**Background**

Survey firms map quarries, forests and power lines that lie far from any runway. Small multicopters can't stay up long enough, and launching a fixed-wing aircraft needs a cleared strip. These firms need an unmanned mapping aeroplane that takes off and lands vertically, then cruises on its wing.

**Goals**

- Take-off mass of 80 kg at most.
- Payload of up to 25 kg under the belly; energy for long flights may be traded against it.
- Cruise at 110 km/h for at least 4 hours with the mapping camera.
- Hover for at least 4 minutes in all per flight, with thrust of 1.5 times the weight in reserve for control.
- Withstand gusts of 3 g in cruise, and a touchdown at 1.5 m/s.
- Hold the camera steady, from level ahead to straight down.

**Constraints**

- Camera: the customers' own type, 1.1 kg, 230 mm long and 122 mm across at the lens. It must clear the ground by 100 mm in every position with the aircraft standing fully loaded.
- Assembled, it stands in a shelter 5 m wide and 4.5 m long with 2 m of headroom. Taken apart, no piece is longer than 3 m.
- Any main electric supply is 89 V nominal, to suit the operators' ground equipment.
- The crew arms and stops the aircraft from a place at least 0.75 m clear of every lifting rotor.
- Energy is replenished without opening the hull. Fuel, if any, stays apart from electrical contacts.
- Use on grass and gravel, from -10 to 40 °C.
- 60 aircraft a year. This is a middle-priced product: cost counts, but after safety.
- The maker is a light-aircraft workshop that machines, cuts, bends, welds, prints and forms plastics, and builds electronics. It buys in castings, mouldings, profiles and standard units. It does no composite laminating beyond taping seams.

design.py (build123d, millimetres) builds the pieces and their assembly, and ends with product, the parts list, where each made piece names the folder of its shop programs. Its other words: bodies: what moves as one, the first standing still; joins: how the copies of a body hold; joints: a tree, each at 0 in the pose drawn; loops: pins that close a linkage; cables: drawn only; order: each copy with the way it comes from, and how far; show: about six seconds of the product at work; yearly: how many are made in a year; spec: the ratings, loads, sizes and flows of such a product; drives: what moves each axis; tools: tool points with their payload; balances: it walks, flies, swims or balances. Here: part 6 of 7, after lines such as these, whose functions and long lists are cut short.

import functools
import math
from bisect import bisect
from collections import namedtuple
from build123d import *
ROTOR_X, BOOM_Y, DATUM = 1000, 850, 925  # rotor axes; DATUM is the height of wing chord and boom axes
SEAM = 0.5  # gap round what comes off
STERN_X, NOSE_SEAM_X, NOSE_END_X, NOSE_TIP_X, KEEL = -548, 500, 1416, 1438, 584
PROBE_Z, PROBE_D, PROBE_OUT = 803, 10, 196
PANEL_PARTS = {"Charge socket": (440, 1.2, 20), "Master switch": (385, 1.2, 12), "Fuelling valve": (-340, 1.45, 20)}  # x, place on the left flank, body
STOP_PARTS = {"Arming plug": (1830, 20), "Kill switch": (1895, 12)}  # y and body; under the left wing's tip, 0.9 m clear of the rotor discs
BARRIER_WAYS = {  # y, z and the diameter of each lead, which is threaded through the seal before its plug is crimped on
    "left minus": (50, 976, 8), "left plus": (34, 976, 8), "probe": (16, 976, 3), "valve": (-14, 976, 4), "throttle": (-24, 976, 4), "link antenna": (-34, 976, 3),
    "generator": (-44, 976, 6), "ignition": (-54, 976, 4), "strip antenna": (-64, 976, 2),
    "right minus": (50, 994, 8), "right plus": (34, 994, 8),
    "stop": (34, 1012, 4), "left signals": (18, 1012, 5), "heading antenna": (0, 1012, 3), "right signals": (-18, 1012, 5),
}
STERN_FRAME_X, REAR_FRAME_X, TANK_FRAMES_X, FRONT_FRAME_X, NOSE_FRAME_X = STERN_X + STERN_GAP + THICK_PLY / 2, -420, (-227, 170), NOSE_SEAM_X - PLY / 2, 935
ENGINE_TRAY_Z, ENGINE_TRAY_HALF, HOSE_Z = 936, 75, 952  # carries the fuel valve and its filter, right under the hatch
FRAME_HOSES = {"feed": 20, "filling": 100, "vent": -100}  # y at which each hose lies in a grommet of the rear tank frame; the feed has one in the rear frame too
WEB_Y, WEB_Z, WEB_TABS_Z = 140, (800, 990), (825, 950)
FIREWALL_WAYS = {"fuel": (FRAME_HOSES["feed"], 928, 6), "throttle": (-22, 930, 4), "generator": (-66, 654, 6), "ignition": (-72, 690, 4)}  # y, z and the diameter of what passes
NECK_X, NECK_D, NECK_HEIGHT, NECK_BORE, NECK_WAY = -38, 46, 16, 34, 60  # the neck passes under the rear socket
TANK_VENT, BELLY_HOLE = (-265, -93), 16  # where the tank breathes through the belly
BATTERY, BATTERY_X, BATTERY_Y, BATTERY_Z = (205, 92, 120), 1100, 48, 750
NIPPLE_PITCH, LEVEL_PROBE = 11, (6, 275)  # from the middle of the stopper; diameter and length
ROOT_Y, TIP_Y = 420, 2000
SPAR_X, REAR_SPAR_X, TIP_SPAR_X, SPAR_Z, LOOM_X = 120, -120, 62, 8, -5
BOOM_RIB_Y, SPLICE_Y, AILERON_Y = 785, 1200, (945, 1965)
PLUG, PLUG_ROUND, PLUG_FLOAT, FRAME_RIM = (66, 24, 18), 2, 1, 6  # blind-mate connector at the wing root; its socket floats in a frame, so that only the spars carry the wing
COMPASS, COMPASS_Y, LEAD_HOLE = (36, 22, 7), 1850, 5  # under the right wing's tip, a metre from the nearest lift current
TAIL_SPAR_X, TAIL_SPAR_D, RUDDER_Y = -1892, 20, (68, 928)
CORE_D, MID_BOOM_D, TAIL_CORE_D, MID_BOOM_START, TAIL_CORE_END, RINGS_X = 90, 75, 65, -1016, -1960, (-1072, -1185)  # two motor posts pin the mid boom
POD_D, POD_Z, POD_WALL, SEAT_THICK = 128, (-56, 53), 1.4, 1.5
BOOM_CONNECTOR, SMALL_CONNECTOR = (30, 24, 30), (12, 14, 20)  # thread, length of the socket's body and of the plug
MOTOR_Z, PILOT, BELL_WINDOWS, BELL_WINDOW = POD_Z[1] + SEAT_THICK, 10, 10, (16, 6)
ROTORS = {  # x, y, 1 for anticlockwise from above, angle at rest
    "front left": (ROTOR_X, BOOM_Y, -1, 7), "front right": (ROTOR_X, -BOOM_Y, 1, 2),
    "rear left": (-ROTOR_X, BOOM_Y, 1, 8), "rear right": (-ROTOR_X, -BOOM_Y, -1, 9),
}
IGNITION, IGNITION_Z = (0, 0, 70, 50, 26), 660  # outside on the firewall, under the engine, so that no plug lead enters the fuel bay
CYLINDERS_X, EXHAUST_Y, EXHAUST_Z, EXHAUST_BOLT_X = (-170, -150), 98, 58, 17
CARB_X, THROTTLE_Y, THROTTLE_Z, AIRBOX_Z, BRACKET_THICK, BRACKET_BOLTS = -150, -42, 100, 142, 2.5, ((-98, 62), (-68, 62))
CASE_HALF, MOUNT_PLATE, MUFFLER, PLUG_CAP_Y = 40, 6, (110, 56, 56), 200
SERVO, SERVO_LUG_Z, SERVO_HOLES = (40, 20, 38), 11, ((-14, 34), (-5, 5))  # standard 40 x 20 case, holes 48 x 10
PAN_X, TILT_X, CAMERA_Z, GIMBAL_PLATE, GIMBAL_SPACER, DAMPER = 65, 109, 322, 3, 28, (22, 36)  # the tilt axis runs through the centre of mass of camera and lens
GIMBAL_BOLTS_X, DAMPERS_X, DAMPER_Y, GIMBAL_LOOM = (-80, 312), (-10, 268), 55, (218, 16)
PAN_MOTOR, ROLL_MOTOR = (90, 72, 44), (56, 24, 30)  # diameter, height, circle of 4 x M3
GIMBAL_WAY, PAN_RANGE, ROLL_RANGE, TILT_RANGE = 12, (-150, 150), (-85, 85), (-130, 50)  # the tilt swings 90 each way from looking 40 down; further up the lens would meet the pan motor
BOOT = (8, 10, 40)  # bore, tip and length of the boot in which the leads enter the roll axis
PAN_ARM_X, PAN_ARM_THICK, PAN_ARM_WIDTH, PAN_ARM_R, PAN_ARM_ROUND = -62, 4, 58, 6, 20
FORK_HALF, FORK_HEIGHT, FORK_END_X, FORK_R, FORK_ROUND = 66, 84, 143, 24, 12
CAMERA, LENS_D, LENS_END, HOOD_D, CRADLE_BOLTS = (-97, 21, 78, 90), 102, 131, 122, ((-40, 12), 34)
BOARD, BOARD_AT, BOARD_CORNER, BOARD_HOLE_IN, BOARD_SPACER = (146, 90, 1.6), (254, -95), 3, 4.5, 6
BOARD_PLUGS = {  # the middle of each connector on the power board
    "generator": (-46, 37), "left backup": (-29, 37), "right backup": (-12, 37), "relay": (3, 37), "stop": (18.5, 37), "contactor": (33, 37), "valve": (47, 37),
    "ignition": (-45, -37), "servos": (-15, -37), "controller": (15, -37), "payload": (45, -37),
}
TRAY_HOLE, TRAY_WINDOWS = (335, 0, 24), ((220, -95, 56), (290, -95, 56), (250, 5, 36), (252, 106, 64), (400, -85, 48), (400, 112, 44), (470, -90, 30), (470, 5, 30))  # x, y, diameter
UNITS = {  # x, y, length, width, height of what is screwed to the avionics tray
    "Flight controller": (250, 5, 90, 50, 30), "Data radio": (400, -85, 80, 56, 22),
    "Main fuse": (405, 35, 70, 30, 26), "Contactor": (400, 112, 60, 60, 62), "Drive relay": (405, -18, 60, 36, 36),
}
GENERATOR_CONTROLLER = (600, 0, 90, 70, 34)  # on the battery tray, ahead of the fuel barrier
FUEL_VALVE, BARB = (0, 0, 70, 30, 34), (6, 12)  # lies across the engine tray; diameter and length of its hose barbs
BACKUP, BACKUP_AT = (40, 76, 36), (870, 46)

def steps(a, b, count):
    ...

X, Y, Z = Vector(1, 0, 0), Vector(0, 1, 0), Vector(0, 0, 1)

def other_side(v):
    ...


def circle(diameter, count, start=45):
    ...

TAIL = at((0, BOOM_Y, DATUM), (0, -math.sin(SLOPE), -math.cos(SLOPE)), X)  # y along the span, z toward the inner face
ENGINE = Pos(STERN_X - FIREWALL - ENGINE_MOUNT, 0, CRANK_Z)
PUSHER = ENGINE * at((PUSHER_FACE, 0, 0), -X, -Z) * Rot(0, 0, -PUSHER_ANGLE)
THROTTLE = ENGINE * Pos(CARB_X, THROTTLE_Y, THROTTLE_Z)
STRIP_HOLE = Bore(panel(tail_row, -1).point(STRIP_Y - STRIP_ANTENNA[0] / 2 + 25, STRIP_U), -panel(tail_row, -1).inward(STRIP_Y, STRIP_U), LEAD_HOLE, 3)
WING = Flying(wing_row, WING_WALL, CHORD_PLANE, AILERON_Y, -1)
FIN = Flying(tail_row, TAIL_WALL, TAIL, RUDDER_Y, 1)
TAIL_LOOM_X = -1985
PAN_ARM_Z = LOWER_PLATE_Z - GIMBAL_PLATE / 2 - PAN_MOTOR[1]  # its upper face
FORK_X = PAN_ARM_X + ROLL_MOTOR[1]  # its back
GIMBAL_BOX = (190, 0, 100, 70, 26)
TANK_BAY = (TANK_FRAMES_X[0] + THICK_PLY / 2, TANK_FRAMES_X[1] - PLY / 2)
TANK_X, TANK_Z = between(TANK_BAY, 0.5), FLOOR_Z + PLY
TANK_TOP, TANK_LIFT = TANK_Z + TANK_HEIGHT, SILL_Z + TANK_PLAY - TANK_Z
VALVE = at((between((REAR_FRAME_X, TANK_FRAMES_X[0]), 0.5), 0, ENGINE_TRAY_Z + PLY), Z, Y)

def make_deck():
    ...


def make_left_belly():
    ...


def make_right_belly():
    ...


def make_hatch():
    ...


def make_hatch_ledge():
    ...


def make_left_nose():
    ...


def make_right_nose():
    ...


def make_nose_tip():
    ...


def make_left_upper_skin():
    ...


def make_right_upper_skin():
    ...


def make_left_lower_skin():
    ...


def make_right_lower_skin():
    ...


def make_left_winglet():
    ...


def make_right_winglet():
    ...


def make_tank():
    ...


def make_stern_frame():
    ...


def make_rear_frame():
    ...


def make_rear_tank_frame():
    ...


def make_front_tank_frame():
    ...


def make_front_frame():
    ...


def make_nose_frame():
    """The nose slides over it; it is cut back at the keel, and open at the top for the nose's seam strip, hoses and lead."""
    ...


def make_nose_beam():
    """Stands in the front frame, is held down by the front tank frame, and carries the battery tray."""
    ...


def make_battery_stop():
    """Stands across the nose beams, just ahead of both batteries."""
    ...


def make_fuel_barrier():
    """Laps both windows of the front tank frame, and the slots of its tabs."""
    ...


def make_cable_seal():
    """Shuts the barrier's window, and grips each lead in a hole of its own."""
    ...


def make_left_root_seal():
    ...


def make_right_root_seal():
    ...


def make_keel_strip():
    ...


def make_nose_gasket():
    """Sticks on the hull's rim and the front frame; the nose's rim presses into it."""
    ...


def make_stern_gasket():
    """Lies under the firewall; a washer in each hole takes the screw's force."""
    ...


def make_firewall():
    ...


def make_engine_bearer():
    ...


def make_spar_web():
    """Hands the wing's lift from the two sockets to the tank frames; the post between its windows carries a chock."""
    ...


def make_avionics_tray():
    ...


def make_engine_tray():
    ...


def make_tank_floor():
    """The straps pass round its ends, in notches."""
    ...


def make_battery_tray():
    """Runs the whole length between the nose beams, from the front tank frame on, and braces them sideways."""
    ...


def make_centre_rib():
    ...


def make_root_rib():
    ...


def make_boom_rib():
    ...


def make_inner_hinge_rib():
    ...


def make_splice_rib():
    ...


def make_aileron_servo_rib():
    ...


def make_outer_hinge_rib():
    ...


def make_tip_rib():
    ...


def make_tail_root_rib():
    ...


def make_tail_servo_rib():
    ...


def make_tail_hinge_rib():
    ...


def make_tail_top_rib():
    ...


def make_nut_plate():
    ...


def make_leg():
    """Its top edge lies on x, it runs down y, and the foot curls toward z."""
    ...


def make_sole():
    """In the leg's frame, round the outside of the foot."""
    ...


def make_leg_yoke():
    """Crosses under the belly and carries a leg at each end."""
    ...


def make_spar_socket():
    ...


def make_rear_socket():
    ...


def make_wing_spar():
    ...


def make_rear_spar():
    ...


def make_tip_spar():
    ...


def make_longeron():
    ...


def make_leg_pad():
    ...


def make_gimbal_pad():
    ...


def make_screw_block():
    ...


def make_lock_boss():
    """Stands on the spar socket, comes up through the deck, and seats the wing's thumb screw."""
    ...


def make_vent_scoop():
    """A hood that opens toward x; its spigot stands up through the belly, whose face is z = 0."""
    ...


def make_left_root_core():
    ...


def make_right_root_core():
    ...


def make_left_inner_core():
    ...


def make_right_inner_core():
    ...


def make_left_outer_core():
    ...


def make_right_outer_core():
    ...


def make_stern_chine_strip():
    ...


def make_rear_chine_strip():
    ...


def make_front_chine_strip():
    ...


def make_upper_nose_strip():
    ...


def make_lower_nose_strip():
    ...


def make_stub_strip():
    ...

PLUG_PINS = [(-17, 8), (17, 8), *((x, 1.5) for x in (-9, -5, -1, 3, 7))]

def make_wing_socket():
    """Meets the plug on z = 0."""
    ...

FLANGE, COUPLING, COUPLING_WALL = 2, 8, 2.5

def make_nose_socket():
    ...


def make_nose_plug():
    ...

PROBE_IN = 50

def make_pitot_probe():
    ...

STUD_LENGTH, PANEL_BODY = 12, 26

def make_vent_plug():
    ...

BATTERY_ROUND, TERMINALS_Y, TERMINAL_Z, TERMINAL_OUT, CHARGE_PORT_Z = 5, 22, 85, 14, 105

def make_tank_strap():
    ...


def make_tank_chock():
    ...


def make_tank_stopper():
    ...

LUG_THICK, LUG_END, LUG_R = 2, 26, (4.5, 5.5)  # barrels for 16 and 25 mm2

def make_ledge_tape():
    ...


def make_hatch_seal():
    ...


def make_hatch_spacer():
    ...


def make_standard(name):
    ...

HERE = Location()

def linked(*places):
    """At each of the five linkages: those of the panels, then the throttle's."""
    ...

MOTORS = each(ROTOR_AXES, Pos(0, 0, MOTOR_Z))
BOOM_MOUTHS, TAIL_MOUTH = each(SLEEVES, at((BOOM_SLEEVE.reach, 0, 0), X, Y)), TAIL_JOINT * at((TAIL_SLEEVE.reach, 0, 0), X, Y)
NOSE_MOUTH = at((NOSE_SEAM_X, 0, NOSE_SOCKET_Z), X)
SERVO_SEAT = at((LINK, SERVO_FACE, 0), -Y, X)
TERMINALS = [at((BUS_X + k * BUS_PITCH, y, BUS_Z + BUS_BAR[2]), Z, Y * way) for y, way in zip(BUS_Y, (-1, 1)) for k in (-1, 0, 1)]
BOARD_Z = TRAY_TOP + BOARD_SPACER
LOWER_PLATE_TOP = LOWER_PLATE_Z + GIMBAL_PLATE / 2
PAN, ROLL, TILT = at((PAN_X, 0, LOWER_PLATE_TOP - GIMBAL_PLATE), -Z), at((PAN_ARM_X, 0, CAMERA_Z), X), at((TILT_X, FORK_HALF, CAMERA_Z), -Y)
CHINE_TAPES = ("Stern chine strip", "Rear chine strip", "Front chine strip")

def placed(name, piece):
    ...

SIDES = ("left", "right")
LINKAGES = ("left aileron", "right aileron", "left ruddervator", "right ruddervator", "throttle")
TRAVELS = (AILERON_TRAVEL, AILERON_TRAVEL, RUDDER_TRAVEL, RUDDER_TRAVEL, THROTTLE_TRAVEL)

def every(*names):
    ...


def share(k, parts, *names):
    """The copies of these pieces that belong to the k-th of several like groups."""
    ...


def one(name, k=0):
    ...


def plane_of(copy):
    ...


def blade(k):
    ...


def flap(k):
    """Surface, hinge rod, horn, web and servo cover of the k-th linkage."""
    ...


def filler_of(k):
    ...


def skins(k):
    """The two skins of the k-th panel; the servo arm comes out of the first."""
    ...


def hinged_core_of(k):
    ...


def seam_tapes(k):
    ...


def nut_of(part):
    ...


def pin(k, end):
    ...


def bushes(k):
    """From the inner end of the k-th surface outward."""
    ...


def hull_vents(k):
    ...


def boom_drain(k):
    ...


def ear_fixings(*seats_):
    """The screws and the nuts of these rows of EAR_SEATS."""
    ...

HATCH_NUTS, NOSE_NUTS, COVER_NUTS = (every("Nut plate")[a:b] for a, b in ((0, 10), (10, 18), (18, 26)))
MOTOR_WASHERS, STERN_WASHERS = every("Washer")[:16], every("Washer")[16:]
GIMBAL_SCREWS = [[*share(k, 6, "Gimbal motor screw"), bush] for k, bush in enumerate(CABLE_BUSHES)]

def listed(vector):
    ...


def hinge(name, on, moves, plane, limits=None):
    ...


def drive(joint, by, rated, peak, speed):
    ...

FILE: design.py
def linkage_joints(k):
    name, travel, axis = LINKAGES[k], TRAVELS[k], plane_of(one("Servo", k)).z_dir
    ball = plane_of(pin(k, 0)[0])
    return [hinge(name, "airframe", f"{name} arm", plane_of(one("Servo", k)), (-travel, travel)),
            hinge(f"{name} link", f"{name} arm", f"{name} rod", Plane(plane_of(pin(k, 1)[0]).origin, z_dir=axis)),
            hinge(f"{name} hinge", "airframe", name, Plane(Plane(linked(HERE)[k]).origin, z_dir=axis))], {"between": [f"{name} rod", name], "at": listed(ball.origin), "axis": listed(axis)}


JOINTS = [
    *(hinge(f"{name} rotor", "airframe", f"{name} rotor", Plane(motor)) for name, motor in zip(ROTORS, MOTORS)),
    hinge("pusher", "airframe", "pusher", Plane(PUSHER)),
    *(joint for k in range(5) for joint in linkage_joints(k)[0]),
    hinge("pan", "airframe", "pan", Plane(PAN), PAN_RANGE), hinge("roll", "pan", "roll", Plane(ROLL), ROLL_RANGE), hinge("tilt", "roll", "camera", Plane(TILT), TILT_RANGE),
]
DRIVES = [
    *(drive(f"{name} rotor", share(k, 4, "Lift stator", "Lift bell"), 10, 18, 21600) for k, name in enumerate(ROTORS)),
    drive("pusher", every("Crankcase", "Crankshaft"), 14, 16, 42000),
    *(drive(name, share(k, 5, "Servo", "Servo arm"), 3, 5, 350) for k, name in enumerate(LINKAGES)),
    drive("pan", every("Pan stator", "Pan rotor"), 0.6, 1.2, 60),
    *(drive(name, share(k, 2, "Gimbal stator", "Gimbal rotor"), 0.3, 0.6, 60) for k, name in enumerate(("roll", "tilt"))),
]


# ================================================================ order of assembly
def put(copies, way, travel):
    return {"put": copies, "from": listed(way), "travel": travel}


def along_own(copies, travel, way=1):
    """Steps for screws, nuts and the like, which come in along their own z."""
    groups = {}
    for copy in copies:
        groups.setdefault(tuple(listed(plane_of(copy).z_dir * way)), []).append(copy)
    return [put(group, direction, travel) for direction, group in groups.items()]


def group(name, first, *steps_):
    return {"group": name, "steps": [{"put": first}, *steps_]}


def servo_steps(k):
    return [put(share(k, 5, "Servo", "Servo arm"), plane_of(one("Servo", k)).z_dir, 45), *(put([strip], plane_of(strip).z_dir, 40) for strip in share(k, 5, "Servo strip")), *along_own(share(k, 5, "Servo screw"), 15)]


def link_steps(k):
    return [put(share(k, 5, "Pushrod", "Link ball"), plane_of(one("Servo", k)).z_dir, 10), *along_own(share(k, 5, "Link screw"), 15), *along_own(share(k, 5, "Link nut"), 8)]


def stud(name, nut):
    return [*along_own(every(name), 35), *along_own([nut], 26)]


def ear_steps(*seats_):
    screws, nuts = ear_fixings(*seats_)
    return [*along_own(screws, 20), *along_own(nuts, 10)]


def core_steps(k, ribs):
    """The servo goes on its rib, and the ribs into the slots of the panel's core, from behind."""
    name, behind = LINKAGES[k], -plane_of(flap(k)[0]).x_dir
    *others, carrier = share(k % 2, 2, *ribs)
    return [group(f"{name} rib", [carrier], *servo_steps(k)), group(f"{name} core", [hinged_core_of(k)], *(put([rib_], behind, 320) for rib_ in [*others, f"@{name} rib"]))]


def closing_steps(k):
    """Web, bushes and both skins of a panel."""
    surface, _, _, web, cover = flap(k)
    out, ahead = plane_of(cover).z_dir, plane_of(surface).x_dir
    stops = [step for name in STOP_PARTS for step in stud(name, nut_of(name))] if k == 0 else []
    return [put([web], -ahead, 130), *along_own(bushes(k), 10),
            group(f"{LINKAGES[k]} skin", skins(k)[:1], *along_own(COVER_NUTS[2 * k:2 * k + 2], 10, -1), put(seam_tapes(k), -out, 60), *stops),
            put([f"@{LINKAGES[k]} skin"], out, 120), put(skins(k)[1:], -out, 120)]


def surface_steps(k):
    """Control surface, linkage and servo cover. The hinge rod goes in after the surface, from outside, and can be drawn out again."""
    surface, rod, horn_, _, cover = flap(k)
    ahead, way = plane_of(surface).x_dir, plane_of(rod).x_dir * (1 if k < 2 else -1)
    return [group(f"{LINKAGES[k]} surface", [surface], *along_own([filler_of(k)], 560), put([one("Hinge collar", k)], ahead, 30), *along_own([horn_], 40), *along_own(share(k, 4, "Horn screw"), 16)),
            put([f"@{LINKAGES[k]} surface"], -ahead, 120),
            put([rod], way, 1260), *along_own([one("Collar screw", k)], 20), *link_steps(k), *along_own([cover], 50), *along_own(share(k, 4, "Cover screw"), 12)]


def fuselage_steps():
    vents = [hull_vents(k) for k in range(2)]
    on_centre_ribs = lambda name: [copy for k in range(2) for copy in share(k, 2, name)[:2]]
    longerons = [group(f"{side} longeron", [one("Longeron", k)], put(every("Gimbal pad")[k:2:2], -X, 500), put(every("Gimbal pad")[2 + k::2], X, 220),
                       put(every("Leg pad")[k:2:2], X, 150), put(every("Leg pad")[2 + k::2], -X, 250)) for k, side in enumerate(SIDES)]
    return [
        {"put": every("Front tank frame")}, put(every("Spar web"), -X, 20), put(every("Rear tank frame"), -X, 20), put(every("Engine tray"), -X, 20), put(every("Rear frame"), -X, 20),
        put(every("Avionics tray"), X, 20), put(every("Front frame"), X, 20), *longerons, *(put([f"@{side} longeron"], -Z, 40) for side in SIDES), put(every("Stern frame"), -X, 20),
        *along_own(every("Tee nut", "Frame grommet"), 14), put(every("Tank floor"), Z, 480), *along_own(every("Tank chock"), 40),
        group("barrier", every("Fuel barrier"), put(every("Cable seal"), -X, 20)), {"put": ["@barrier"], "path": [listed(X * -10), listed(Z * 460)]},
        put(every(*UNITS, "Board spacer", "Insulator"), Z, 240), put(every("Power board", "Bus bar"), Z, 240), put(every("Cable lug", "Main lug"), Z, 220), put(every("Spring washer"), Z, 20),
        *along_own(every("Board screw", "Insulator screw", "Terminal screw"), 20), put(every("Bus cover"), Z, 240), put(every("Fuel valve"), Z, 140),
        *ear_steps(0, 1), *along_own(every("Board nut"), 10), *along_own(every("Nose socket"), 20),
        put(every("Spar socket", "Rear socket"), Y, 860), *(step for name, side in zip(SIDES, (1, -1)) for step in (
            group(f"{name} root", every(f"{name.capitalize()} root core"), put(every(f"{name.capitalize()} root seal"), -Y * side, 20)), put([f"@{name} root"], Y * side, 190))), put(every("Lock boss"), Z, 50),
        *(put(share(k, 2, *names), Y * side, 30) for names in (["Centre rib"], ["Socket frame", "Wing socket"]) for k, side in enumerate((1, -1))),
        group("belly", every("Left belly"), put(every("Right belly"), -Y, 40), put(every("Keel strip"), Z, 360), put(every(*CHINE_TAPES), Z, 30), *along_own([p for side in vents for p in side[1:]], 10),
              *along_own(every("Belly grommet"), 10), put(every("Vent scoop"), -Z, 10), *(step for name in PANEL_PARTS for step in stud(name, nut_of(name)))),
        put(["@belly"], -Z, 380),
        group("deck", every("Deck"), *along_own([side[0] for side in vents], 10),
              put(every("Ledge tape"), -Z, 30), put(every("Hatch ledge"), -Z, 30), *along_own(HATCH_NUTS, 15, -1), *stud("Link antenna", one("Antenna nut")), *stud("GNSS antenna", one("Antenna nut", 2))),
        *along_own(on_centre_ribs("Screw block"), 15), put(["@deck"], Z, 200), *along_own(on_centre_ribs("Skin screw"), 10),
        *(put([p], -plane_of(p).x_dir, 30) for p in NOSE_NUTS), put(every("Nose gasket"), X, 30), put(every("Hatch seal"), Z, 30), *along_own(every("Hatch spacer"), 10),
        {"put": every("Tank"), "path": [listed(Z * TANK_LIFT), listed(X * (STERN_X - TANK_BAY[1]))]}, put(every("Tank stopper"), Z, 300), {"put": every("Tank strap"), "in_place": "tied"},
        put(every("Leg yoke"), -Z, 30), *along_own(every("Yoke screw"), 25), *along_own(every("Leg"), 40), *along_own(every("Leg screw"), 25), *along_own(every("Leg nut"), 15), put(every("Sole"), -Z, 20),
        group("battery bay", every("Battery tray"), *(put([one("Nose beam", k)], Y * side, 20) for k, side in enumerate((1, -1))), put(every("Nose frame"), X, 330),
              put(every("Battery stop"), Z, 80)), put(["@battery bay"], X, 350), put(every("Generator controller"), Z, 200), *ear_steps(2),
        put(every("Battery", "Backup battery"), Z, 200), {"put": every("Battery strap"), "in_place": "tied"},
        group("nose", every("Left nose"), put(every("Upper nose strip", "Lower nose strip"), -Y, 40), put(every("Right nose"), -Y, 40), put(every("Nose tip"), X, 40), put(every("Pitot probe"), X, 70), *stud("Video antenna", one("Antenna nut", 3))),
        *along_own(every("Nose plug"), 15), put(["@nose"], X, 760), *along_own(every("Nose screw"), 12),
        group("hatch", every("Hatch"), *stud("Heading antenna", one("Antenna nut", 1))), put(["@hatch"], Z, 60), *along_own(every("Hatch screw"), 12),
    ]


def engine_steps():
    """The engine is bolted to the firewall on the bench, where both ends of its bolts can be reached."""
    return [
        group("engine", every("Crankcase", "Cylinder", "Crankshaft", "Throttle lever", "Air box"), put(every("Throttle bracket"), -Y, 8), *along_own(every("Bracket screw"), 15),
              *servo_steps(4), *link_steps(4), put(every("Exhaust gasket"), Z, 40), put(every("Muffler"), Z, 40), put(every("Lock washer"), Z, 60), *along_own(every("Muffler screw"), 70)),
        group("firewall", every("Firewall"), put(every("Engine bearer"), X, 20), put(every("Ignition"), -X, 20), *ear_steps(3),
              put(every("Engine mount", "Large grommet", "Small grommet"), -X, 25), put(every("Mount sleeve"), -X, 50),
              put(every("Rebound rubber"), X, 20), put(every("Mount washer"), X, 10), put(["@engine"], -X, 30), *along_own(every("Engine screw"), 70), *along_own(every("Engine nut"), 14)),
        put(every("Stern gasket"), -X, 20), put(STERN_WASHERS, -X, 10), put(["@firewall"], -X, 30), *along_own(every("Firewall screw"), 15),
    ]


def wing_steps(k):
    own, name, out, hand = functools.partial(share, k, 2), f"{SIDES[k]} wing", Y * (1 - 2 * k), SIDES[k].capitalize()
    return [
        group(name, own("Boom core"), put(own("Main saddle"), X, 220), put(own("Rear saddle"), -X, 420), put(own("Boom sleeve")[:1], X, 40), put(own("Boom sleeve")[1:], -X, 40),
              *along_own(own("Core liner"), 20), *along_own(own("Boom bar"), 10), *along_own(own("Boom socket"), 30),
              put(own("Wing spar", "Rear spar"), -out, 430), *(put(piece, -out, 700) for piece in (own("Boom rib"), every(f"{hand} inner core"), own("Root rib"))),
              put(own("Inner hinge rib"), out, 300), *core_steps(k, ("Splice rib", "Aileron servo rib")), put([f"@{LINKAGES[k]} core"], out, 300),
              put(own("Tip spar"), out, 1100), *(put(own(r), out, 120) for r in ("Outer hinge rib", "Tip rib")), put(own("Wing plug"), -out, 30),
              *along_own(own("Screw block")[2:], 15), *closing_steps(k),
              put(every(f"{hand} winglet"), out, 70), *surface_steps(k), *along_own(own("Seam screw")[:8] + own("Skin screw")[2:] + own("Rod cap", "Wing band") + every("Compass") * k, 10)),
        put([f"@{name}"], out, 340), put(own("Wing thumb screw"), Z, 60),
    ]


def drive_steps(k):
    own = functools.partial(share, k, 4)
    return [put(own("Motor post"), Z, 110), *along_own(own("Drop liner"), 45), put(own("Motor seat"), Z, 20), put(own("Lift stator", "Lift winding", "Lift bearing", "Lift bell"), Z, 20),
            put(MOTOR_WASHERS[4 * k:4 * k + 4], -Z, 45), *along_own(own("Motor screw"), 130),
            put(own("Speed controller"), -Z, 40), *along_own(own("Controller screw"), 35)]

def boom_steps(k):
    """Each boom's lead is plugged in before the boom slides on its sleeve."""
    own, side = functools.partial(share, k, 2), SIDES[k]
    pod = lambda n, way: [group(f"pod {n + 1}", [one("Motor pod", n)], *along_own(share(n, 4, "Insert"), 10)), put([f"@pod {n + 1}"], way, 310)]
    return [
        *along_own(own("Boom plug"), 15),
        group(f"{side} front boom", own("Front boom"), *pod(k, X), *drive_steps(k), put(own("Boom nose"), X, 30)), put([f"@{side} front boom"], X, 120),
        group(f"{side} mid boom", own("Mid boom"), put(own("Boom ring"), X, 200)),
        group(f"{side} rear boom", own("Rear boom"), *pod(2 + k, -X), put([f"@{side} mid boom"], -X, 220), *drive_steps(2 + k), put(own("Boom taper"), -X, 400), *along_own([boom_drain(k)], 10)),
        put([f"@{side} rear boom"], -X, 120),
        *along_own(own("Seam screw")[8:16] + own("Boom thumb screw"), 12),
    ]


def tail_steps():
    span = lambda k: plane_of(one("Tail spar", k)).x_dir
    panels = [group(f"{side} tail", [one("Tail core", k)], put([one("Tail sleeve", k)], X, 40), put([one("Tail bar", k)], X, 10), put([one("Tail socket", k)], X, 20),
                    put([one("Tail spar", k)], span(k), 80), put([one("Tail root rib", k)], span(k), 940), *core_steps(2 + k, ["Tail servo rib"]),
                    *(put([piece], span(k), 940) for piece in (f"@{LINKAGES[2 + k]} core", *share(k, 2, "Tail hinge rib", "Tail top rib"))),
                    *closing_steps(2 + k), {"put": share(k, 2, "Pod band", "Cap band"), "in_place": "wound"}, *surface_steps(2 + k), *along_own(share(k, 2, "Seam screw")[16:20] + every("Strip antenna") * k, 10))
              for k, side in enumerate(SIDES)]
    return [*panels, group("tail", every("Tail top"), *(put([f"@{side} tail"], -span(k), 50) for k, side in enumerate(SIDES)), put(every("Tail plug"), X, 15)), put(["@tail"], -X, 90),
            *along_own([screw for k in range(2) for screw in share(k, 2, "Seam screw")[20:]], 10)]


def gimbal_steps():
    motor = lambda k: share(k, 2, "Gimbal stator", "Gimbal rotor")
    screws = lambda k: along_own(GIMBAL_SCREWS[k], 10)
    return [
        group("camera", motor(1), put(every("Camera cradle"), -Y, 10), *screws(5), put(every("Camera", "Lens", "Lens hood", "Zoom lock"), -Y, 10), *along_own(every("Camera screw"), 10)),
        group("fork", motor(0), put(every("Camera fork"), X, 10), *screws(3), put([one("Hinge bush", -1)], Y, 10), put(["@camera"], X, 120), *screws(4), put(every("Pivot screw"), -Y, 20)),
        group("gimbal", every("Pan stator", "Pan rotor"), put(every("Pan arm"), -Z, 10), *screws(1), put(every("Lower gimbal plate"), Z, 10), *screws(0),
              put(every("Gimbal controller", "Damper"), Z, 20), *ear_steps(4), *along_own(every("Damper screw")[:4], 15),
              put(every("Upper gimbal plate"), Z, 20), *along_own(every("Damper screw")[4:], 10), put(["@fork"], X, 200), *screws(2), put(every("Gimbal spacer"), Z, 20)),
        put(["@gimbal"], -Z, 60), *along_own(every("Gimbal screw"), 50),
    ]


def propeller_steps():
    return [put([blade(k) for k in range(4)], Z, 40), put(every("Rotor clamp"), Z, 20), *along_own(every("Rotor screw"), 35),
            put(every("Pusher"), -X, 50), put(every("Pusher clamp"), -X, 20), *along_own(every("Pusher screw"), 45)]


ORDER = [*fuselage_steps(), *gimbal_steps(), *engine_steps(), *(step for k in range(2) for step in wing_steps(k) + boom_steps(k)), *tail_steps(), *propeller_steps()]


# ================================================================ cables and hoses
def cable(d, colour, *points):
    """Straight runs between the points, with a bend at each; a point is on the airframe unless it names its body."""
    bodies = [p[0] if isinstance(p[0], str) else "airframe" for p in map(tuple, points)]
    path = [Vector(p[1] if isinstance(p[0], str) else p) for p in map(tuple, points)]
    runs = [b - a for a, b in zip(path, path[1:])]
    through = [(bodies[0], path[0], runs[0])]
    for k, (before, after) in enumerate(zip(runs, runs[1:]), 1):
        room = min(before.length * (0.48 if k > 1 else 0.96), after.length * (0.48 if k < len(runs) - 1 else 0.96))
        back = min(4 * d * math.tan(math.radians(before.get_angle(after)) / 2) + 2, room)
        through += [(bodies[k], path[k] - before.normalized() * back, before), (bodies[k], path[k] + after.normalized() * back, after)]
    return {"d": d, "finish": f"{colour} rubber", "through": [[body, [round(v, 2) for v in p], listed(way.normalized())] for body, p, way in [*through, (bodies[-1], path[-1], runs[-1])]]}


def both_sides(d, colour, *points):
    return [cable(d, colour, *points), cable(d, colour, *map(other_side, points))]


def side_by_side(d, colours, *points):
    """The cores of one lead."""
    path = [Vector(p) for p in points]
    runs = [(b - a).normalized() for a, b in zip(path, path[1:])]
    lines = [[Plane(path[0], z_dir=runs[0]).from_local_coords(start)] for start in circle(1.2 * d, len(colours))]
    for corner, before, after in zip(path[1:], runs, [*runs[1:], runs[-1]]):
        for line in lines:
            line.append(line[-1] + before * ((corner - line[-1]).dot(before + after) / before.dot(before + after)))
    return [cable(d, colour, *line) for colour, line in zip(colours, lines)]


CASED = {**UNITS, "Generator controller": GENERATOR_CONTROLLER, "Fuel valve": FUEL_VALVE, "Ignition": IGNITION}


def socket_of(name, k, contact=(0, 0), out=0):
    """On the floor of socket -1, 0 or 1 of a unit, or so far out of it."""
    length, _, top = CASED[name][2:]
    return plane_of(one(name)).from_local_coords((k * length / 3.5 + contact[0], contact[1], top - 3 + out))


def port(name, k, height, contact=(0, 0)):
    """Up from a socket of a unit on the trays."""
    floor = socket_of(name, k, contact)
    return [floor, Vector(floor.X, floor.Y, height)]


def header(name, height):
    """Up from a connector on the power board."""
    return [(BOARD_AT[0] + BOARD_PLUGS[name][0], BOARD_AT[1] + BOARD_PLUGS[name][1], z) for z in (BOARD_Z + BOARD[2], height)]


def backup(k, dx, height):
    """Up from the left (0) or right (1) backup battery."""
    return [(BACKUP_AT[0] + dx, (1 - 2 * k) * (BACKUP_AT[1] - 10), z) for z in (BATTERY_Z + BACKUP[2], height)]


def lug(k, height):
    """Out of a lug on the bus bars, and up."""
    end, bend = (Plane(TERMINALS[k]).from_local_coords((x, 0, LUG_R[k % 3 == 2])) for x in (LUG_END, LUG_END + (32 if k % 3 == 2 else 25)))
    return [end, bend, (bend.X, bend.Y, height)]


def stud_end(name, length, run, dx=0, dy=0):
    """Inward from the stud of an antenna or panel part."""
    return [plane_of(one(name)).from_local_coords((dx, dy, -z)) for z in (length, length + run)]


def local(place, *points):
    return [Plane(place).from_local_coords(p) for p in points]


def into_socket(mouth, size, x, y):
    """Up to the back of a round socket, at one of its contacts."""
    return local(mouth, (x, y, -size[1] - 30), (x, y, -size[1]))


def out_of_plug(mouth, size, x, y, length, radius, turns):
    """From a round plug, in a loose coil that lets the seam open far enough for a hand to reach the plug."""
    start, turn = FLANGE + size[2], math.degrees(math.atan2(y, x))
    coil = [(*circle(2 * radius, 1, turn + 60 * k)[0], z) for k, z in enumerate(steps(start + 55, start + length, 6 * turns))]
    return local(mouth, (x, y, start), (x, y, start + 20), *coil)


LOOM_Z, LOW_LANE, HIGH_LANE = DATUM + SPAR_Z, 935, 990
SOCKET_END, PLUG_END = ROOT_Y - SEAM - PLUG[2], ROOT_Y + PLUG[2]
PLUS_X, MINUS_X = (LOOM_X + x for x, _ in PLUG_PINS[:2])


def through_firewall(name, out=34):
    """Aft through its grommet."""
    return [(STERN_X + dx, *FIREWALL_WAYS[name][:2]) for dx in (44, -out)]


def through_barrier(name, ahead=200, behind=90):
    """Aft through the cable seal and over the spar socket, from one x to the other."""
    return [(x, *BARRIER_WAYS[name][:2]) for x in (ahead, behind)]


def barrier_lead(name, colour, *points):
    return cable(BARRIER_WAYS[name][2], colour, *points)


def lane(name):
    return BARRIER_WAYS[name][1]


def to_wing(x, side):
    """Outward through the spar web to a contact of the wing's socket."""
    return [(x, side * (WEB_Y - 16), LOOM_Z), (x, side * SOCKET_END, LOOM_Z)]


def lift_cables():
    x, z = BATTERY_X - BATTERY[0] / 2 - TERMINAL_OUT, BATTERY_Z + TERMINAL_Z
    inner, outer = BATTERY_Y - TERMINALS_Y, BATTERY_Y + TERMINALS_Y
    cables = [
        cable(10, "black", (x, inner, z), (x - 20, inner, z), (x - 96, inner + 12, z), (x - 96, -inner - 12, z), (x - 20, -inner, z), (x, -inner, z)),
        cable(10, "red", (x, outer, z), (680, outer, z), (560, 35, LOW_LANE), *port("Main fuse", 1, LOW_LANE)[::-1]),
        cable(10, "red", *port("Main fuse", -1, 972), *port("Contactor", 1, 972)[::-1]),
        cable(10, "red", *port("Contactor", -1, 965), *lug(2, 965)[::-1]),
        cable(10, "black", (x, -outer, z), (760, -outer, z), (550, 70, HIGH_LANE), (380, 70, HIGH_LANE), *lug(5, HIGH_LANE)[::-1]),
    ]
    for dx, way, y in ((5, 1, outer), (-5, -1, -inner)):  # from the charge socket to each battery's own port
        start, turn = stud_end("Charge socket", PANEL_BODY, 20, dx)
        flank = 142 + 10 * way
        cables += side_by_side(4, ("red", "black", "grey"), start, turn, (turn.X, flank, 800 + 12 * way), (540, flank, 800 + 12 * way), (640, flank - 14, BATTERY_Z + CHARGE_PORT_Z + 6),
                               (800 - 40 * (way < 0), y, BATTERY_Z + CHARGE_PORT_Z), (x, y, BATTERY_Z + CHARGE_PORT_Z))
    for k, side in enumerate((1, -1)):
        plus, minus, signals = (f"{SIDES[k]} {name}" for name in ("plus", "minus", "signals"))
        (plus_y, height, _), minus_y = BARRIER_WAYS[plus], BARRIER_WAYS[minus][0]
        rise = lug(3 + k, height)
        turns = ([(PLUS_X, plus_y, height), (PLUS_X, 84, height - 14)], [(MINUS_X, minus_y, height), (MINUS_X, 102, height - 34)]) if side > 0 else \
                ([(MINUS_X + 34, plus_y, height), (PLUS_X, -72, height)], [(MINUS_X, minus_y, height + 12), (MINUS_X, -72, height + 12)])
        cables += [barrier_lead(plus, "red", *lug(k, height), through_barrier(plus)[1], *turns[0], *to_wing(PLUS_X, side)),
                   barrier_lead(minus, "black", *rise, *through_barrier(minus, rise[-1][0]), *turns[1], *to_wing(MINUS_X, side)),
                   barrier_lead(signals, "grey", *port("Flight controller", -1, lane(signals), (0, 3 * side)), *through_barrier(signals, 190, LOOM_X),
                                (LOOM_X, side * 72, lane(signals) + 8 * (side < 0)), *to_wing(LOOM_X, side))]
    for way, mouth, room in zip((1, -1), BOOM_MOUTHS, (480, 270)):  # wing plug to the boom's socket, under the spars; the boom's plug to its controller
        for d, colour, pin_x, dx, dy, dz in ((6, "red", PLUS_X, -8, -7, 0), (6, "black", MINUS_X, 8, 7, 0), (2.5, "white", LOOM_X, 0, 0, -8)):
            z, hole_x, contact = LOOM_Z + 4 * way, way * (ROTOR_X - 5 - 5 * (dy == 0)), (way * dy, dz)
            cables += both_sides(d, colour, (pin_x, PLUG_END, z), (LOOM_X + dx, 560, z), (LOOM_X + dx, BOOM_Y + dy, z), (LOOM_X + way * 62, BOOM_Y + dy, DATUM - 28),
                                 (way * (SPAR_X + 80), BOOM_Y + dy, DATUM - 28), *into_socket(mouth, BOOM_CONNECTOR, *contact))
            cables += both_sides(d, colour, *out_of_plug(mouth, BOOM_CONNECTOR, *contact, room, 32, 3), (hole_x - way * 55, BOOM_Y + dy, DATUM - 16),
                                 (hole_x, BOOM_Y + dy, DATUM - 16), (hole_x, BOOM_Y + dy, DATUM + POD_Z[0]))
        for dy in (-5.5, 0, 5.5):  # the three phases
            cables += both_sides(5, "black", *((way * (ROTOR_X + 5), BOOM_Y + dy, DATUM + z) for z in (POD_Z[0], MOTOR_Z)))
    return cables


def panel_cables():
    """To the four servos, the strip antenna, the compass and the stop parts."""
    def to_tail(dy, z, contact):
        """Three leads: to the rear boom's socket, from its plug to the tail's plug, and from the tail's socket into the panel."""
        y, small = BOOM_Y + 16 + dy, (contact[0] / 3, contact[1] / 3)
        return [[(LOOM_X + 3, PLUG_END, LOOM_Z + dy), (LOOM_X + 3, y, LOOM_Z + dy), (LOOM_X - 62, y, DATUM - 20), (REAR_SPAR_X - 80, y, DATUM - 20), *into_socket(BOOM_MOUTHS[1], BOOM_CONNECTOR, *contact)],
                [*out_of_plug(BOOM_MOUTHS[1], BOOM_CONNECTOR, *contact, 270, 32, 3), (60 - ROTOR_X, y, DATUM + 8), (-60 - ROTOR_X, y, DATUM + 8), *out_of_plug(TAIL_MOUTH, SMALL_CONNECTOR, *small, 380, 26, 4)[::-1]],
                into_socket(TAIL_MOUTH, SMALL_CONNECTOR, *small)[::-1] + local(TAIL, (TAIL_SPAR_X + 80, 0, z), (TAIL_CORE_END + 20, 0, z), (TAIL_LOOM_X + dy, 20, 0), (TAIL_LOOM_X + dy, RUDDER_Y[0] + 22, 0))]

    aileron = local(WING.place * WING.linkage * SERVO_SEAT, (43, 0, -SERVO[2] - 8), (SERVO[0] * 3 / 4, 0, -SERVO[2] + 12))
    rudder = local(TAIL * FIN.linkage * SERVO_SEAT, (22, 0, 60), (22, 0, 0))
    hole = STRIP_HOLE.mouth
    strip = local(TAIL, (TAIL_SPAR_X - 30, hole.Y + 16, -12.5), (TAIL_SPAR_X + 12, hole.Y + 16, -12), hole - STRIP_HOLE.out * 12, hole)
    *servo_leads, servo_end = to_tail(0, 20, (5, 8))
    *antenna_leads, antenna_end = to_tail(-4, -20, (-5, 8))
    arming, kill = (stud_end(name, PANEL_BODY, 12) for name in STOP_PARTS)
    return [*both_sides(4, "orange", (LOOM_X - 3, PLUG_END, LOOM_Z), (LOOM_X - 3, SPLICE_Y + 10, LOOM_Z), *aileron),
            *(lead for points in (*servo_leads, servo_end + rudder) for lead in both_sides(4, "orange", *points)),
            *(cable(2, "black", *map(other_side, points)) for points in (*antenna_leads, antenna_end + strip)),
            cable(4, "white", (LOOM_X + 3, PLUG_END, LOOM_Z - 4), (LOOM_X + 3, arming[0].Y - 48, LOOM_Z - 4), (LOOM_X, arming[0].Y - 26, arming[1].Z), *arming[::-1]),
            cable(4, "white", *stud_end("Arming plug", PANEL_BODY, 12, 5), *kill[::-1]),
            cable(4, "grey", (LOOM_X + 3, -PLUG_END, LOOM_Z + 4), (LOOM_X + 3, 50 - COMPASS_Y, LOOM_Z + 4), *stud_end("Compass", 0, 24)[::-1])]


def fuel_hoses():
    """They lie under all leads, and in a grommet at each frame."""
    x, top, valve_x, barb = TANK_X + NECK_X, TANK_TOP + NECK_HEIGHT, VALVE.position.X, FUEL_VALVE[3] / 2 + BARB[1]
    feed, filling, vent = FRAME_HOSES.values()

    def from_stopper(y, lane_y, height=4):
        return [(x, y, top + height), (x, y, HOSE_Z), (TANK_BAY[0] + 44, lane_y, HOSE_Z)]

    inlet = stud_end("Fuelling valve", PANEL_BODY, 30)
    return [
        cable(6, "yellow", *from_stopper(0, feed, 8), (valve_x + barb, feed, HOSE_Z)),
        cable(6, "yellow", (valve_x - barb, feed, HOSE_Z), (REAR_FRAME_X - 24, feed, HOSE_Z), *through_firewall("fuel"), *local(ENGINE, (CARB_X + 60, 14, THROTTLE_Z), (CARB_X + 22, 14, THROTTLE_Z))),
        cable(6, "yellow", *from_stopper(NIPPLE_PITCH, filling), (TANK_BAY[0] - 40, filling, HOSE_Z), (inlet[1].X, inlet[1].Y, HOSE_Z - 30), *inlet[::-1]),
        cable(6, "clear", *from_stopper(-NIPPLE_PITCH, vent), (TANK_VENT[0], vent, HOSE_Z), (TANK_VENT[0], vent - 22, 880), (TANK_VENT[0], vent - 22, 720), (*TANK_VENT, 625), (*TANK_VENT, KEEL - 10)),
        *(cable(6, "yellow", (x, y, top - 12), (x, y, TANK_Z + 8), (TANK_X + end, y, TANK_Z + 8)) for y, end in ((0, -90), (NIPPLE_PITCH, 90))),
    ]


def engine_cables():
    def aft(name, y):
        """From the barrier over the tank, and through the loom windows of the rear frames at y."""
        return [*through_barrier(name, behind=TANK_BAY[0] + 60), (TANK_BAY[0] - 30, y, 985), (REAR_FRAME_X - 20, y, 985)]

    def ignition(k, dy=0):
        return [socket_of("Ignition", k, (0, dy), out) for out in (0, 28)]

    def master(run, *terminal):
        return stud_end("Master switch", PANEL_BODY, run, *terminal)

    x, top = TANK_X + NECK_X + NIPPLE_PITCH, TANK_TOP + NECK_HEIGHT
    drip = [(STERN_X - dx, FIREWALL_WAYS["generator"][0] + dy, KEEL + 6) for dx, dy in ((34, 0), (90, 16))]
    cables = [
        barrier_lead("generator", "black", *port("Generator controller", -1, 900), (530, BARRIER_WAYS["generator"][0], lane("generator")), *aft("generator", -54)[1:], (REAR_FRAME_X - 56, -60, 940),
                     *through_firewall("generator"), *drip, *local(ENGINE, (-30, -20, -110), (-30, -20, -47))),
        cable(5, "red", *header("generator", 898), (226, -38, 927), (520, -38, 927), *port("Generator controller", 1, 927, (0, -3))[::-1]),
        cable(6, "red", *port("Drive relay", 0, 950), *port("Generator controller", 1, 950, (0, 3))[::-1]),
        cable(3, "grey", *port("Flight controller", 1, 964, (6, -3)), (540, 8, 964), *port("Generator controller", 0, 900, (0, 3))[::-1]),
        barrier_lead("valve", "white", *header("valve", lane("valve") + 10), (240, -14, lane("valve") + 8), *through_barrier("valve", 190, TANK_BAY[0] + 60), (TANK_BAY[0] - 30, -20, 1000),
                     *port("Fuel valve", -1, 1000)[::-1]),
        barrier_lead("ignition", "red", *header("ignition", lane("ignition") - 10), *aft("ignition", -63), (REAR_FRAME_X - 44, -74, 940), *through_firewall("ignition", 62), *ignition(0, 3)[::-1]),
        barrier_lead("throttle", "orange", *port("Flight controller", 0, lane("throttle") - 6, (-6, -3)), *aft("throttle", -38), *through_firewall("throttle"),
                     *local(THROTTLE * SERVO_SEAT, (55, 0, -24), (SERVO[0] * 3 / 4, 0, -24))),
        barrier_lead("link antenna", "black", *port("Data radio", 0, 966, (0, -3)), (330, -34, 966), *aft("link antenna", -46), (REAR_FRAME_X - 60, -30, 975), *stud_end("Link antenna", STUD_LENGTH, 34)[::-1]),
        barrier_lead("probe", "grey", *port("Flight controller", 0, lane("probe"), (-6, 3)), (226, 16, lane("probe")), *through_barrier("probe", behind=x + 50)[1:], (x, 0, lane("probe")), (x, 0, top + 4)),
        cable(4, "black", *ignition(0, -3), *local(ENGINE, (-116, 16, -100), (-116, 16, -48))),
        cable(6, "red", *master(22, -3), (345, 160, 925), (350, 110, 940), (352, 20, 940), *port("Drive relay", -1, 940)[::-1]),
        cable(3, "red", *stud_end("Charge socket", PANEL_BODY, 12, -7, 7), *master(12, 3)[::-1]),
    ]
    for k, side in enumerate((1, -1)):
        cap, height = (PLUG_CAP_Y - 12) * side, 952 + 6 * k
        cables += [cable(6, "red", *ignition(side), *local(ENGINE, (-60, side * 110, -100), (-100, cap, 0), (CYLINDERS_X[k] + 10, cap, 0))),
                   cable(4, "red", *backup(k, -10, 900), (560, 84, height - 8), (440, 100, height - 8), (398 + 6 * k, 158, height - 8), *master(20 + 5 * k, 3, 3 * side)[::-1]),
                   cable(4, "red", *master(14 + 5 * k, -3, 3 * side), (366 - 8 * k, 166, height), (330, 130, height), (322, -30, height), *header(f"{SIDES[k]} backup", height)[::-1])]
    return cables


def avionics_cables():
    def slack(side):
        """From the notch in the nose frame to the nose's plug, in a bight that lets the nose slide 150 mm forward."""
        plug = local(NOSE_MOUTH, *((0, 3 * side, FLANGE + SMALL_CONNECTOR[2] + z) for z in (30, 0)))
        return [(900, -10 * side, 1012), (800, -150 * side, 940), (690, -150 * side, 940), (620, -30 * side, 1040), *plug]

    return [
        cable(4, "grey", *header("controller", 915), (264, -58, 915), *port("Flight controller", 1, 915, (-6, -3))[::-1]),
        cable(4, "red", *header("servos", 921), (233, -58, 921), *port("Flight controller", 0, 921, (2, -3))[::-1]),
        cable(3, "white", *header("relay", 934), (290, -30, 934), (380, 0, 934), *port("Drive relay", 1, 934, (0, 3))[::-1]),
        cable(4, "red", *port("Data radio", 1, 916, (4, 3)), *port("Drive relay", 1, 916, (0, -3))[::-1]),
        cable(3, "white", *header("contactor", 945), *port("Contactor", 0, 945)[::-1]),
        barrier_lead("stop", "white", *header("stop", lane("stop") + 8), (250, 34, lane("stop") + 8), *through_barrier("stop", 210, LOOM_X + 7), (LOOM_X + 7, 72, lane("stop")), *to_wing(LOOM_X + 7, 1)),
        cable(4, "grey", *port("Flight controller", 1, 910, (0, -3)), (300, -26, 910), *port("Data radio", -1, 910, (0, 3))[::-1]),
        cable(4, "red", *header("payload", 905), *port("Data radio", -1, 905, (0, -3))[::-1]),
        barrier_lead("strip antenna", "black", *port("Data radio", 0, lane("strip antenna") + 10, (-5, -3)), (230, -66, lane("strip antenna") + 6), *through_barrier("strip antenna", 186), (LOOM_X + 7, -90, 962), *to_wing(LOOM_X + 7, -1)),
        cable(3, "black", *stud_end("GNSS antenna", STUD_LENGTH, 40), *port("Flight controller", 1, 1030, (-6, 3))[::-1]),
        barrier_lead("heading antenna", "black", *port("Flight controller", 0, lane("heading antenna") + 10, (2, 3)), (230, 2, lane("heading antenna") + 10), *through_barrier("heading antenna", 190),
                     (60, 40, 1036), (-100, 40, 1036), (-100, -40, 1036), (54, -40, 1036),  # a bight that lets the hatch be laid aside
                     *stud_end("Heading antenna", STUD_LENGTH, 42)[::-1]),
        cable(3, "black", *stud_end("Video antenna", STUD_LENGTH, 14), *slack(1)),
        cable(3, "black", *into_socket(NOSE_MOUTH, SMALL_CONNECTOR, 0, 3)[::-1], *port("Data radio", 1, 1010, (-4, -3))[::-1]),
        cable(4, "white", (NOSE_TIP_X - PROBE_IN, 0, PROBE_Z), (1320, 0, PROBE_Z + 10), (1240, 0, 905), (1000, 10, 1004), (NOSE_FRAME_X, 10, 1012), *slack(-1)),
        cable(4, "white", *into_socket(NOSE_MOUTH, SMALL_CONNECTOR, 0, -3)[::-1], (440, 10, 1005), *port("Flight controller", 1, 1005, (4, 3))[::-1]),
    ]


def gimbal_cables():
    top, gap, under, back = LOWER_PLATE_TOP + GIMBAL_BOX[4] - 3, KEEL - 14, PAN_ARM_Z - PAN_ARM_THICK - 7, PAN_ARM_X - BOOT[2] - 20
    side = PAN_ARM_WIDTH / 2 + 8

    def down(dy):
        start = GIMBAL_BOX[0] - GIMBAL_BOX[2] / 3.5
        return [(start, dy, top), (start, dy, gap), (PAN_X, dy, gap)]

    def to_roll(dy):
        return [*down(dy), *(("pan", p) for p in ((PAN_X, dy, under), (PAN_X - 40, side + dy, under), (PAN_ARM_X - 10, side + dy, under - 20)))]

    def to_tilt(dy):
        fork = [(FORK_X + 18, dy, CAMERA_Z), (FORK_X + 18, 40 + dy, CAMERA_Z + 54), (TILT_X - 60, FORK_HALF + 18 + dy, CAMERA_Z + 54), (TILT_X + dy, FORK_HALF + 22, CAMERA_Z)]
        return [*to_roll(dy), ("pan", (back, side + dy, CAMERA_Z)), ("pan", (back, dy, CAMERA_Z)), *(("roll", p) for p in fork)]

    return [
        cable(6, "black", *port("Data radio", 0, 918, (3, 3)), (360, -46, 918), (TRAY_HOLE[0], 0, 918), (TRAY_HOLE[0], 0, 730), (*GIMBAL_LOOM, 660), (*GIMBAL_LOOM, KEEL - 10), (GIMBAL_LOOM[0], 1, top)),
        cable(2, "black", *down(5)[:2], (PAN_X + 3.2, 5, gap), (PAN_X + 3.2, 1.5, LOWER_PLATE_TOP + 12), (PAN_X + 3.2, 1.5, LOWER_PLATE_TOP - GIMBAL_PLATE)),
        cable(2, "black", *to_roll(2.5), ("pan", (PAN_ARM_X + 7, side + 14, CAMERA_Z)), ("pan", (PAN_ARM_X + 7, ROLL_MOTOR[0] / 2, CAMERA_Z))),
        cable(2, "black", *to_tilt(-2.5), ("roll", (TILT_X - 2.5, FORK_HALF, CAMERA_Z))),
        cable(2.5, "black", *to_tilt(0), ("camera", (TILT_X, CAMERA[2] / 2 - 3, CAMERA_Z))),
    ]


# Rails
#   89 V (100.8 V when charged), 150 A in hover, 360 A for seconds: two batteries in series, main fuse, contactor, covered bus bars (25 mm2); a wing plug on each side
#     (180 A, 16 mm2); a boom connector and a speed controller for each lift motor (90 A, 8 mm2, then three phases of 6 mm2). The white lead is its CAN line.
#   28 V, 5 A in cruise, 12 A at most: starter-generator through its controller, and two 22 V backup batteries, each through a pole of the master switch,
#     joined by diodes on the power board, which gives
#     28 V 10 A, fused, straight from the bus, for the five servos (the flight controller's servo rail, orange leads with CAN; the outer ones through wing, boom and tail connectors),
#     7.4 V 1.2 A for the ignition (two red plug leads and one black lead from its Hall sensor, all outside the hull), which the flight controller can switch off,
#     5 V 1 A for the flight controller (pitot hose through the nose connector, two satellite antennas, the tank's level probe, the compass through the right wing plug), and
#     12 V 3 A for the radio (three antennas), whose black loom takes it on, through the drive relay, to the gimbal controller (three motors with their encoders, camera).
#     The generator's controller starts the engine from both backup batteries, and charges both, through the master switch and two poles of the drive relay.
#   Charge socket: each lift battery has its own fused plus (red), minus (black) and thermistor pair (grey) to its charge port, 50.4 V 15 A, behind which it balances its cells;
#     the charger's two channels are isolated from each other. A third lead goes to the backup batteries, ahead of the master switch.
#   Stop circuit: two loops, each with its own fuse, run through the left wing plug to the arming plug and the kill switch, which lie in series and open both.
#     The lift loop closes the contactor. From take-off to landing the flight controller's line FLYING holds it from the bus, whatever the loop does;
#     a capacitor bridges a reset of that controller, and the hold can't close a contactor that is open. On the ground the loop alone feeds it.
#     The kill switch's third contact closes when pressed, and drops that hold past the flight controller; a broken lead can't do so.
#     The cruise loop feeds the ignition, the fuel valve (with a fuse of its own) and the drive relay's coil, so it also cuts starter and gimbal.
#     A broken loop in flight so stops the engine at worst, and leaves rotors and control surfaces. The master switch takes the servos off.
#     Contactor, valve and ignition are on unless the flight controller pulls their lines low, so that its reset drops none of them.
#   Fuel (yellow): pick-up in the tank, valve, carburettor. The fuelling valve fills and empties the tank through a second pick-up; the clear hose vents it under the belly.
CABLES = [*lift_cables(), *panel_cables(), *fuel_hoses(), *engine_cables(), *avionics_cables(), *gimbal_cables()]

SPINNING = lambda turns: {f"{name} rotor": 360 * turns * size[2] for name, size in ROTORS.items()}

if __name__ == "__main__":
    assembly = Compound(children=[
        *placed("Deck", make_deck()),  # Deck
        *placed("Left belly", make_left_belly()),  # Left belly
        *placed("Right belly", make_right_belly()),  # Right belly
        *placed("Hatch", make_hatch()),  # Hatch
        *placed("Left nose", make_left_nose()),  # Left nose
        *placed("Right nose", make_right_nose()),  # Right nose
        *placed("Nose tip", make_nose_tip()),  # Nose tip
        *placed("Hatch ledge", make_hatch_ledge()),  # Hatch ledge
        *placed("Ledge tape", make_ledge_tape()),  # Ledge tape
        *placed("Hatch seal", make_hatch_seal()),  # Hatch seal
        *placed("Hatch spacer", make_hatch_spacer()),  # Hatch spacer
        *placed("Nose gasket", make_nose_gasket()),  # Nose gasket
        *placed("Stern gasket", make_stern_gasket()),  # Stern gasket
        *placed("Stern frame", make_stern_frame()),  # Stern frame
        *placed("Rear frame", make_rear_frame()),  # Rear frame
        *placed("Rear tank frame", make_rear_tank_frame()),  # Rear tank frame
        *placed("Front tank frame", make_front_tank_frame()),  # Front tank frame
        *placed("Front frame", make_front_frame()),  # Front frame
        *placed("Nose frame", make_nose_frame()),  # Nose frame
        *placed("Firewall", make_firewall()),  # Firewall
        *placed("Engine bearer", make_engine_bearer()),  # Engine bearer
        *placed("Battery stop", make_battery_stop()),  # Battery stop
        *placed("Fuel barrier", make_fuel_barrier()),  # Fuel barrier
        *placed("Cable seal", make_cable_seal()),  # Cable seal
        *placed("Left root seal", make_left_root_seal()),  # Left root seal
        *placed("Right root seal", make_right_root_seal()),  # Right root seal
        *placed("Keel strip", make_keel_strip()),  # Keel strip
        *placed("Stern chine strip", make_stern_chine_strip()),  # Stern chine strip
        *placed("Rear chine strip", make_rear_chine_strip()),  # Rear chine strip
        *placed("Front chine strip", make_front_chine_strip()),  # Front chine strip
        *placed("Upper nose strip", make_upper_nose_strip()),  # Upper nose strip
        *placed("Lower nose strip", make_lower_nose_strip()),  # Lower nose strip
        *placed("Nose socket", make_nose_socket()),  # Nose socket
        *placed("Nose plug", make_nose_plug()),  # Nose plug
        *placed("Spar web", make_spar_web()),  # Spar web
        *placed("Nose beam", make_nose_beam()),  # Nose beam
        *placed("Avionics tray", make_avionics_tray()),  # Avionics tray
        *placed("Engine tray", make_engine_tray()),  # Engine tray
        *placed("Tank floor", make_tank_floor()),  # Tank floor
        *placed("Battery tray", make_battery_tray()),  # Battery tray
        *placed("Longeron", make_longeron()),  # Longeron
        *placed("Leg pad", make_leg_pad()),  # Leg pad
        *placed("Gimbal pad", make_gimbal_pad()),  # Gimbal pad
        *placed("Screw block", make_screw_block()),  # Screw block
        *placed("Spar socket", make_spar_socket()),  # Spar socket
        *placed("Rear socket", make_rear_socket()),  # Rear socket
        *placed("Lock boss", make_lock_boss()),  # Lock boss
        *placed("Nut plate", make_nut_plate()),  # Nut plate
        *placed("Hatch screw", make_standard("Hatch screw")),  # Hatch screw
        *placed("Nose screw", make_standard("Nose screw")),  # Nose screw
        *placed("Tank", make_tank()),  # Tank
        *placed("Tank strap", make_tank_strap()),  # Tank strap
        *placed("Tank chock", make_tank_chock()),  # Tank chock
        *placed("Tank stopper", make_tank_stopper()),  # Tank stopper
        *placed("Vent plug", make_vent_plug()),  # Vent plug
        *placed("Vent scoop", make_vent_scoop()),  # Vent scoop
        *placed("Pitot probe", make_pitot_probe()),  # Pitot probe
        *placed("Leg yoke", make_leg_yoke()),  # Leg yoke
        *placed("Leg", make_leg()),  # Leg
        *placed("Sole", make_sole()),  # Sole
        *placed("Yoke screw", make_standard("Yoke screw")),  # Yoke screw
        *placed("Leg screw", make_standard("Leg screw")),  # Leg screw
        *placed("Leg nut", make_standard("Leg nut")),  # Leg nut
        *placed("Left upper skin", make_left_upper_skin()),  # Left upper skin
        *placed("Left lower skin", make_left_lower_skin()),  # Left lower skin
        *placed("Right upper skin", make_right_upper_skin()),  # Right upper skin
        *placed("Right lower skin", make_right_lower_skin()),  # Right lower skin
        *placed("Left winglet", make_left_winglet()),  # Left winglet
        *placed("Right winglet", make_right_winglet()),  # Right winglet
        *placed("Left root core", make_left_root_core()),  # Left root core
        *placed("Right root core", make_right_root_core()),  # Right root core
        *placed("Left inner core", make_left_inner_core()),  # Left inner core
        *placed("Right inner core", make_right_inner_core()),  # Right inner core
        *placed("Left outer core", make_left_outer_core()),  # Left outer core
        *placed("Right outer core", make_right_outer_core()),  # Right outer core
        *placed("Stub strip", make_stub_strip()),  # Stub strip
        *placed("Centre rib", make_centre_rib()),  # Centre rib
        *placed("Root rib", make_root_rib()),  # Root rib

        *placed("Boom rib", make_boom_rib()),  # Boom rib
        *placed("Inner hinge rib", make_inner_hinge_rib()),  # Inner hinge rib
        *placed("Splice rib", make_splice_rib()),  # Splice rib
        *placed("Aileron servo rib", make_aileron_servo_rib()),  # Aileron servo rib
        *placed("Outer hinge rib", make_outer_hinge_rib()),  # Outer hinge rib
        *placed("Tip rib", make_tip_rib()),  # Tip rib
        *placed("Tail root rib", make_tail_root_rib()),  # Tail root rib
        *placed("Tail servo rib", make_tail_servo_rib()),  # Tail servo rib
        *placed("Tail hinge rib", make_tail_hinge_rib()),  # Tail hinge rib
        *placed("Tail top rib", make_tail_top_rib()),  # Tail top rib
        *placed("Wing spar", make_wing_spar()),  # Wing spar
        *placed("Rear spar", make_rear_spar()),  # Rear spar
        *placed("Tip spar", make_tip_spar()),  # Tip spar
        *placed("Wing socket", make_wing_socket()),  # Wing socket
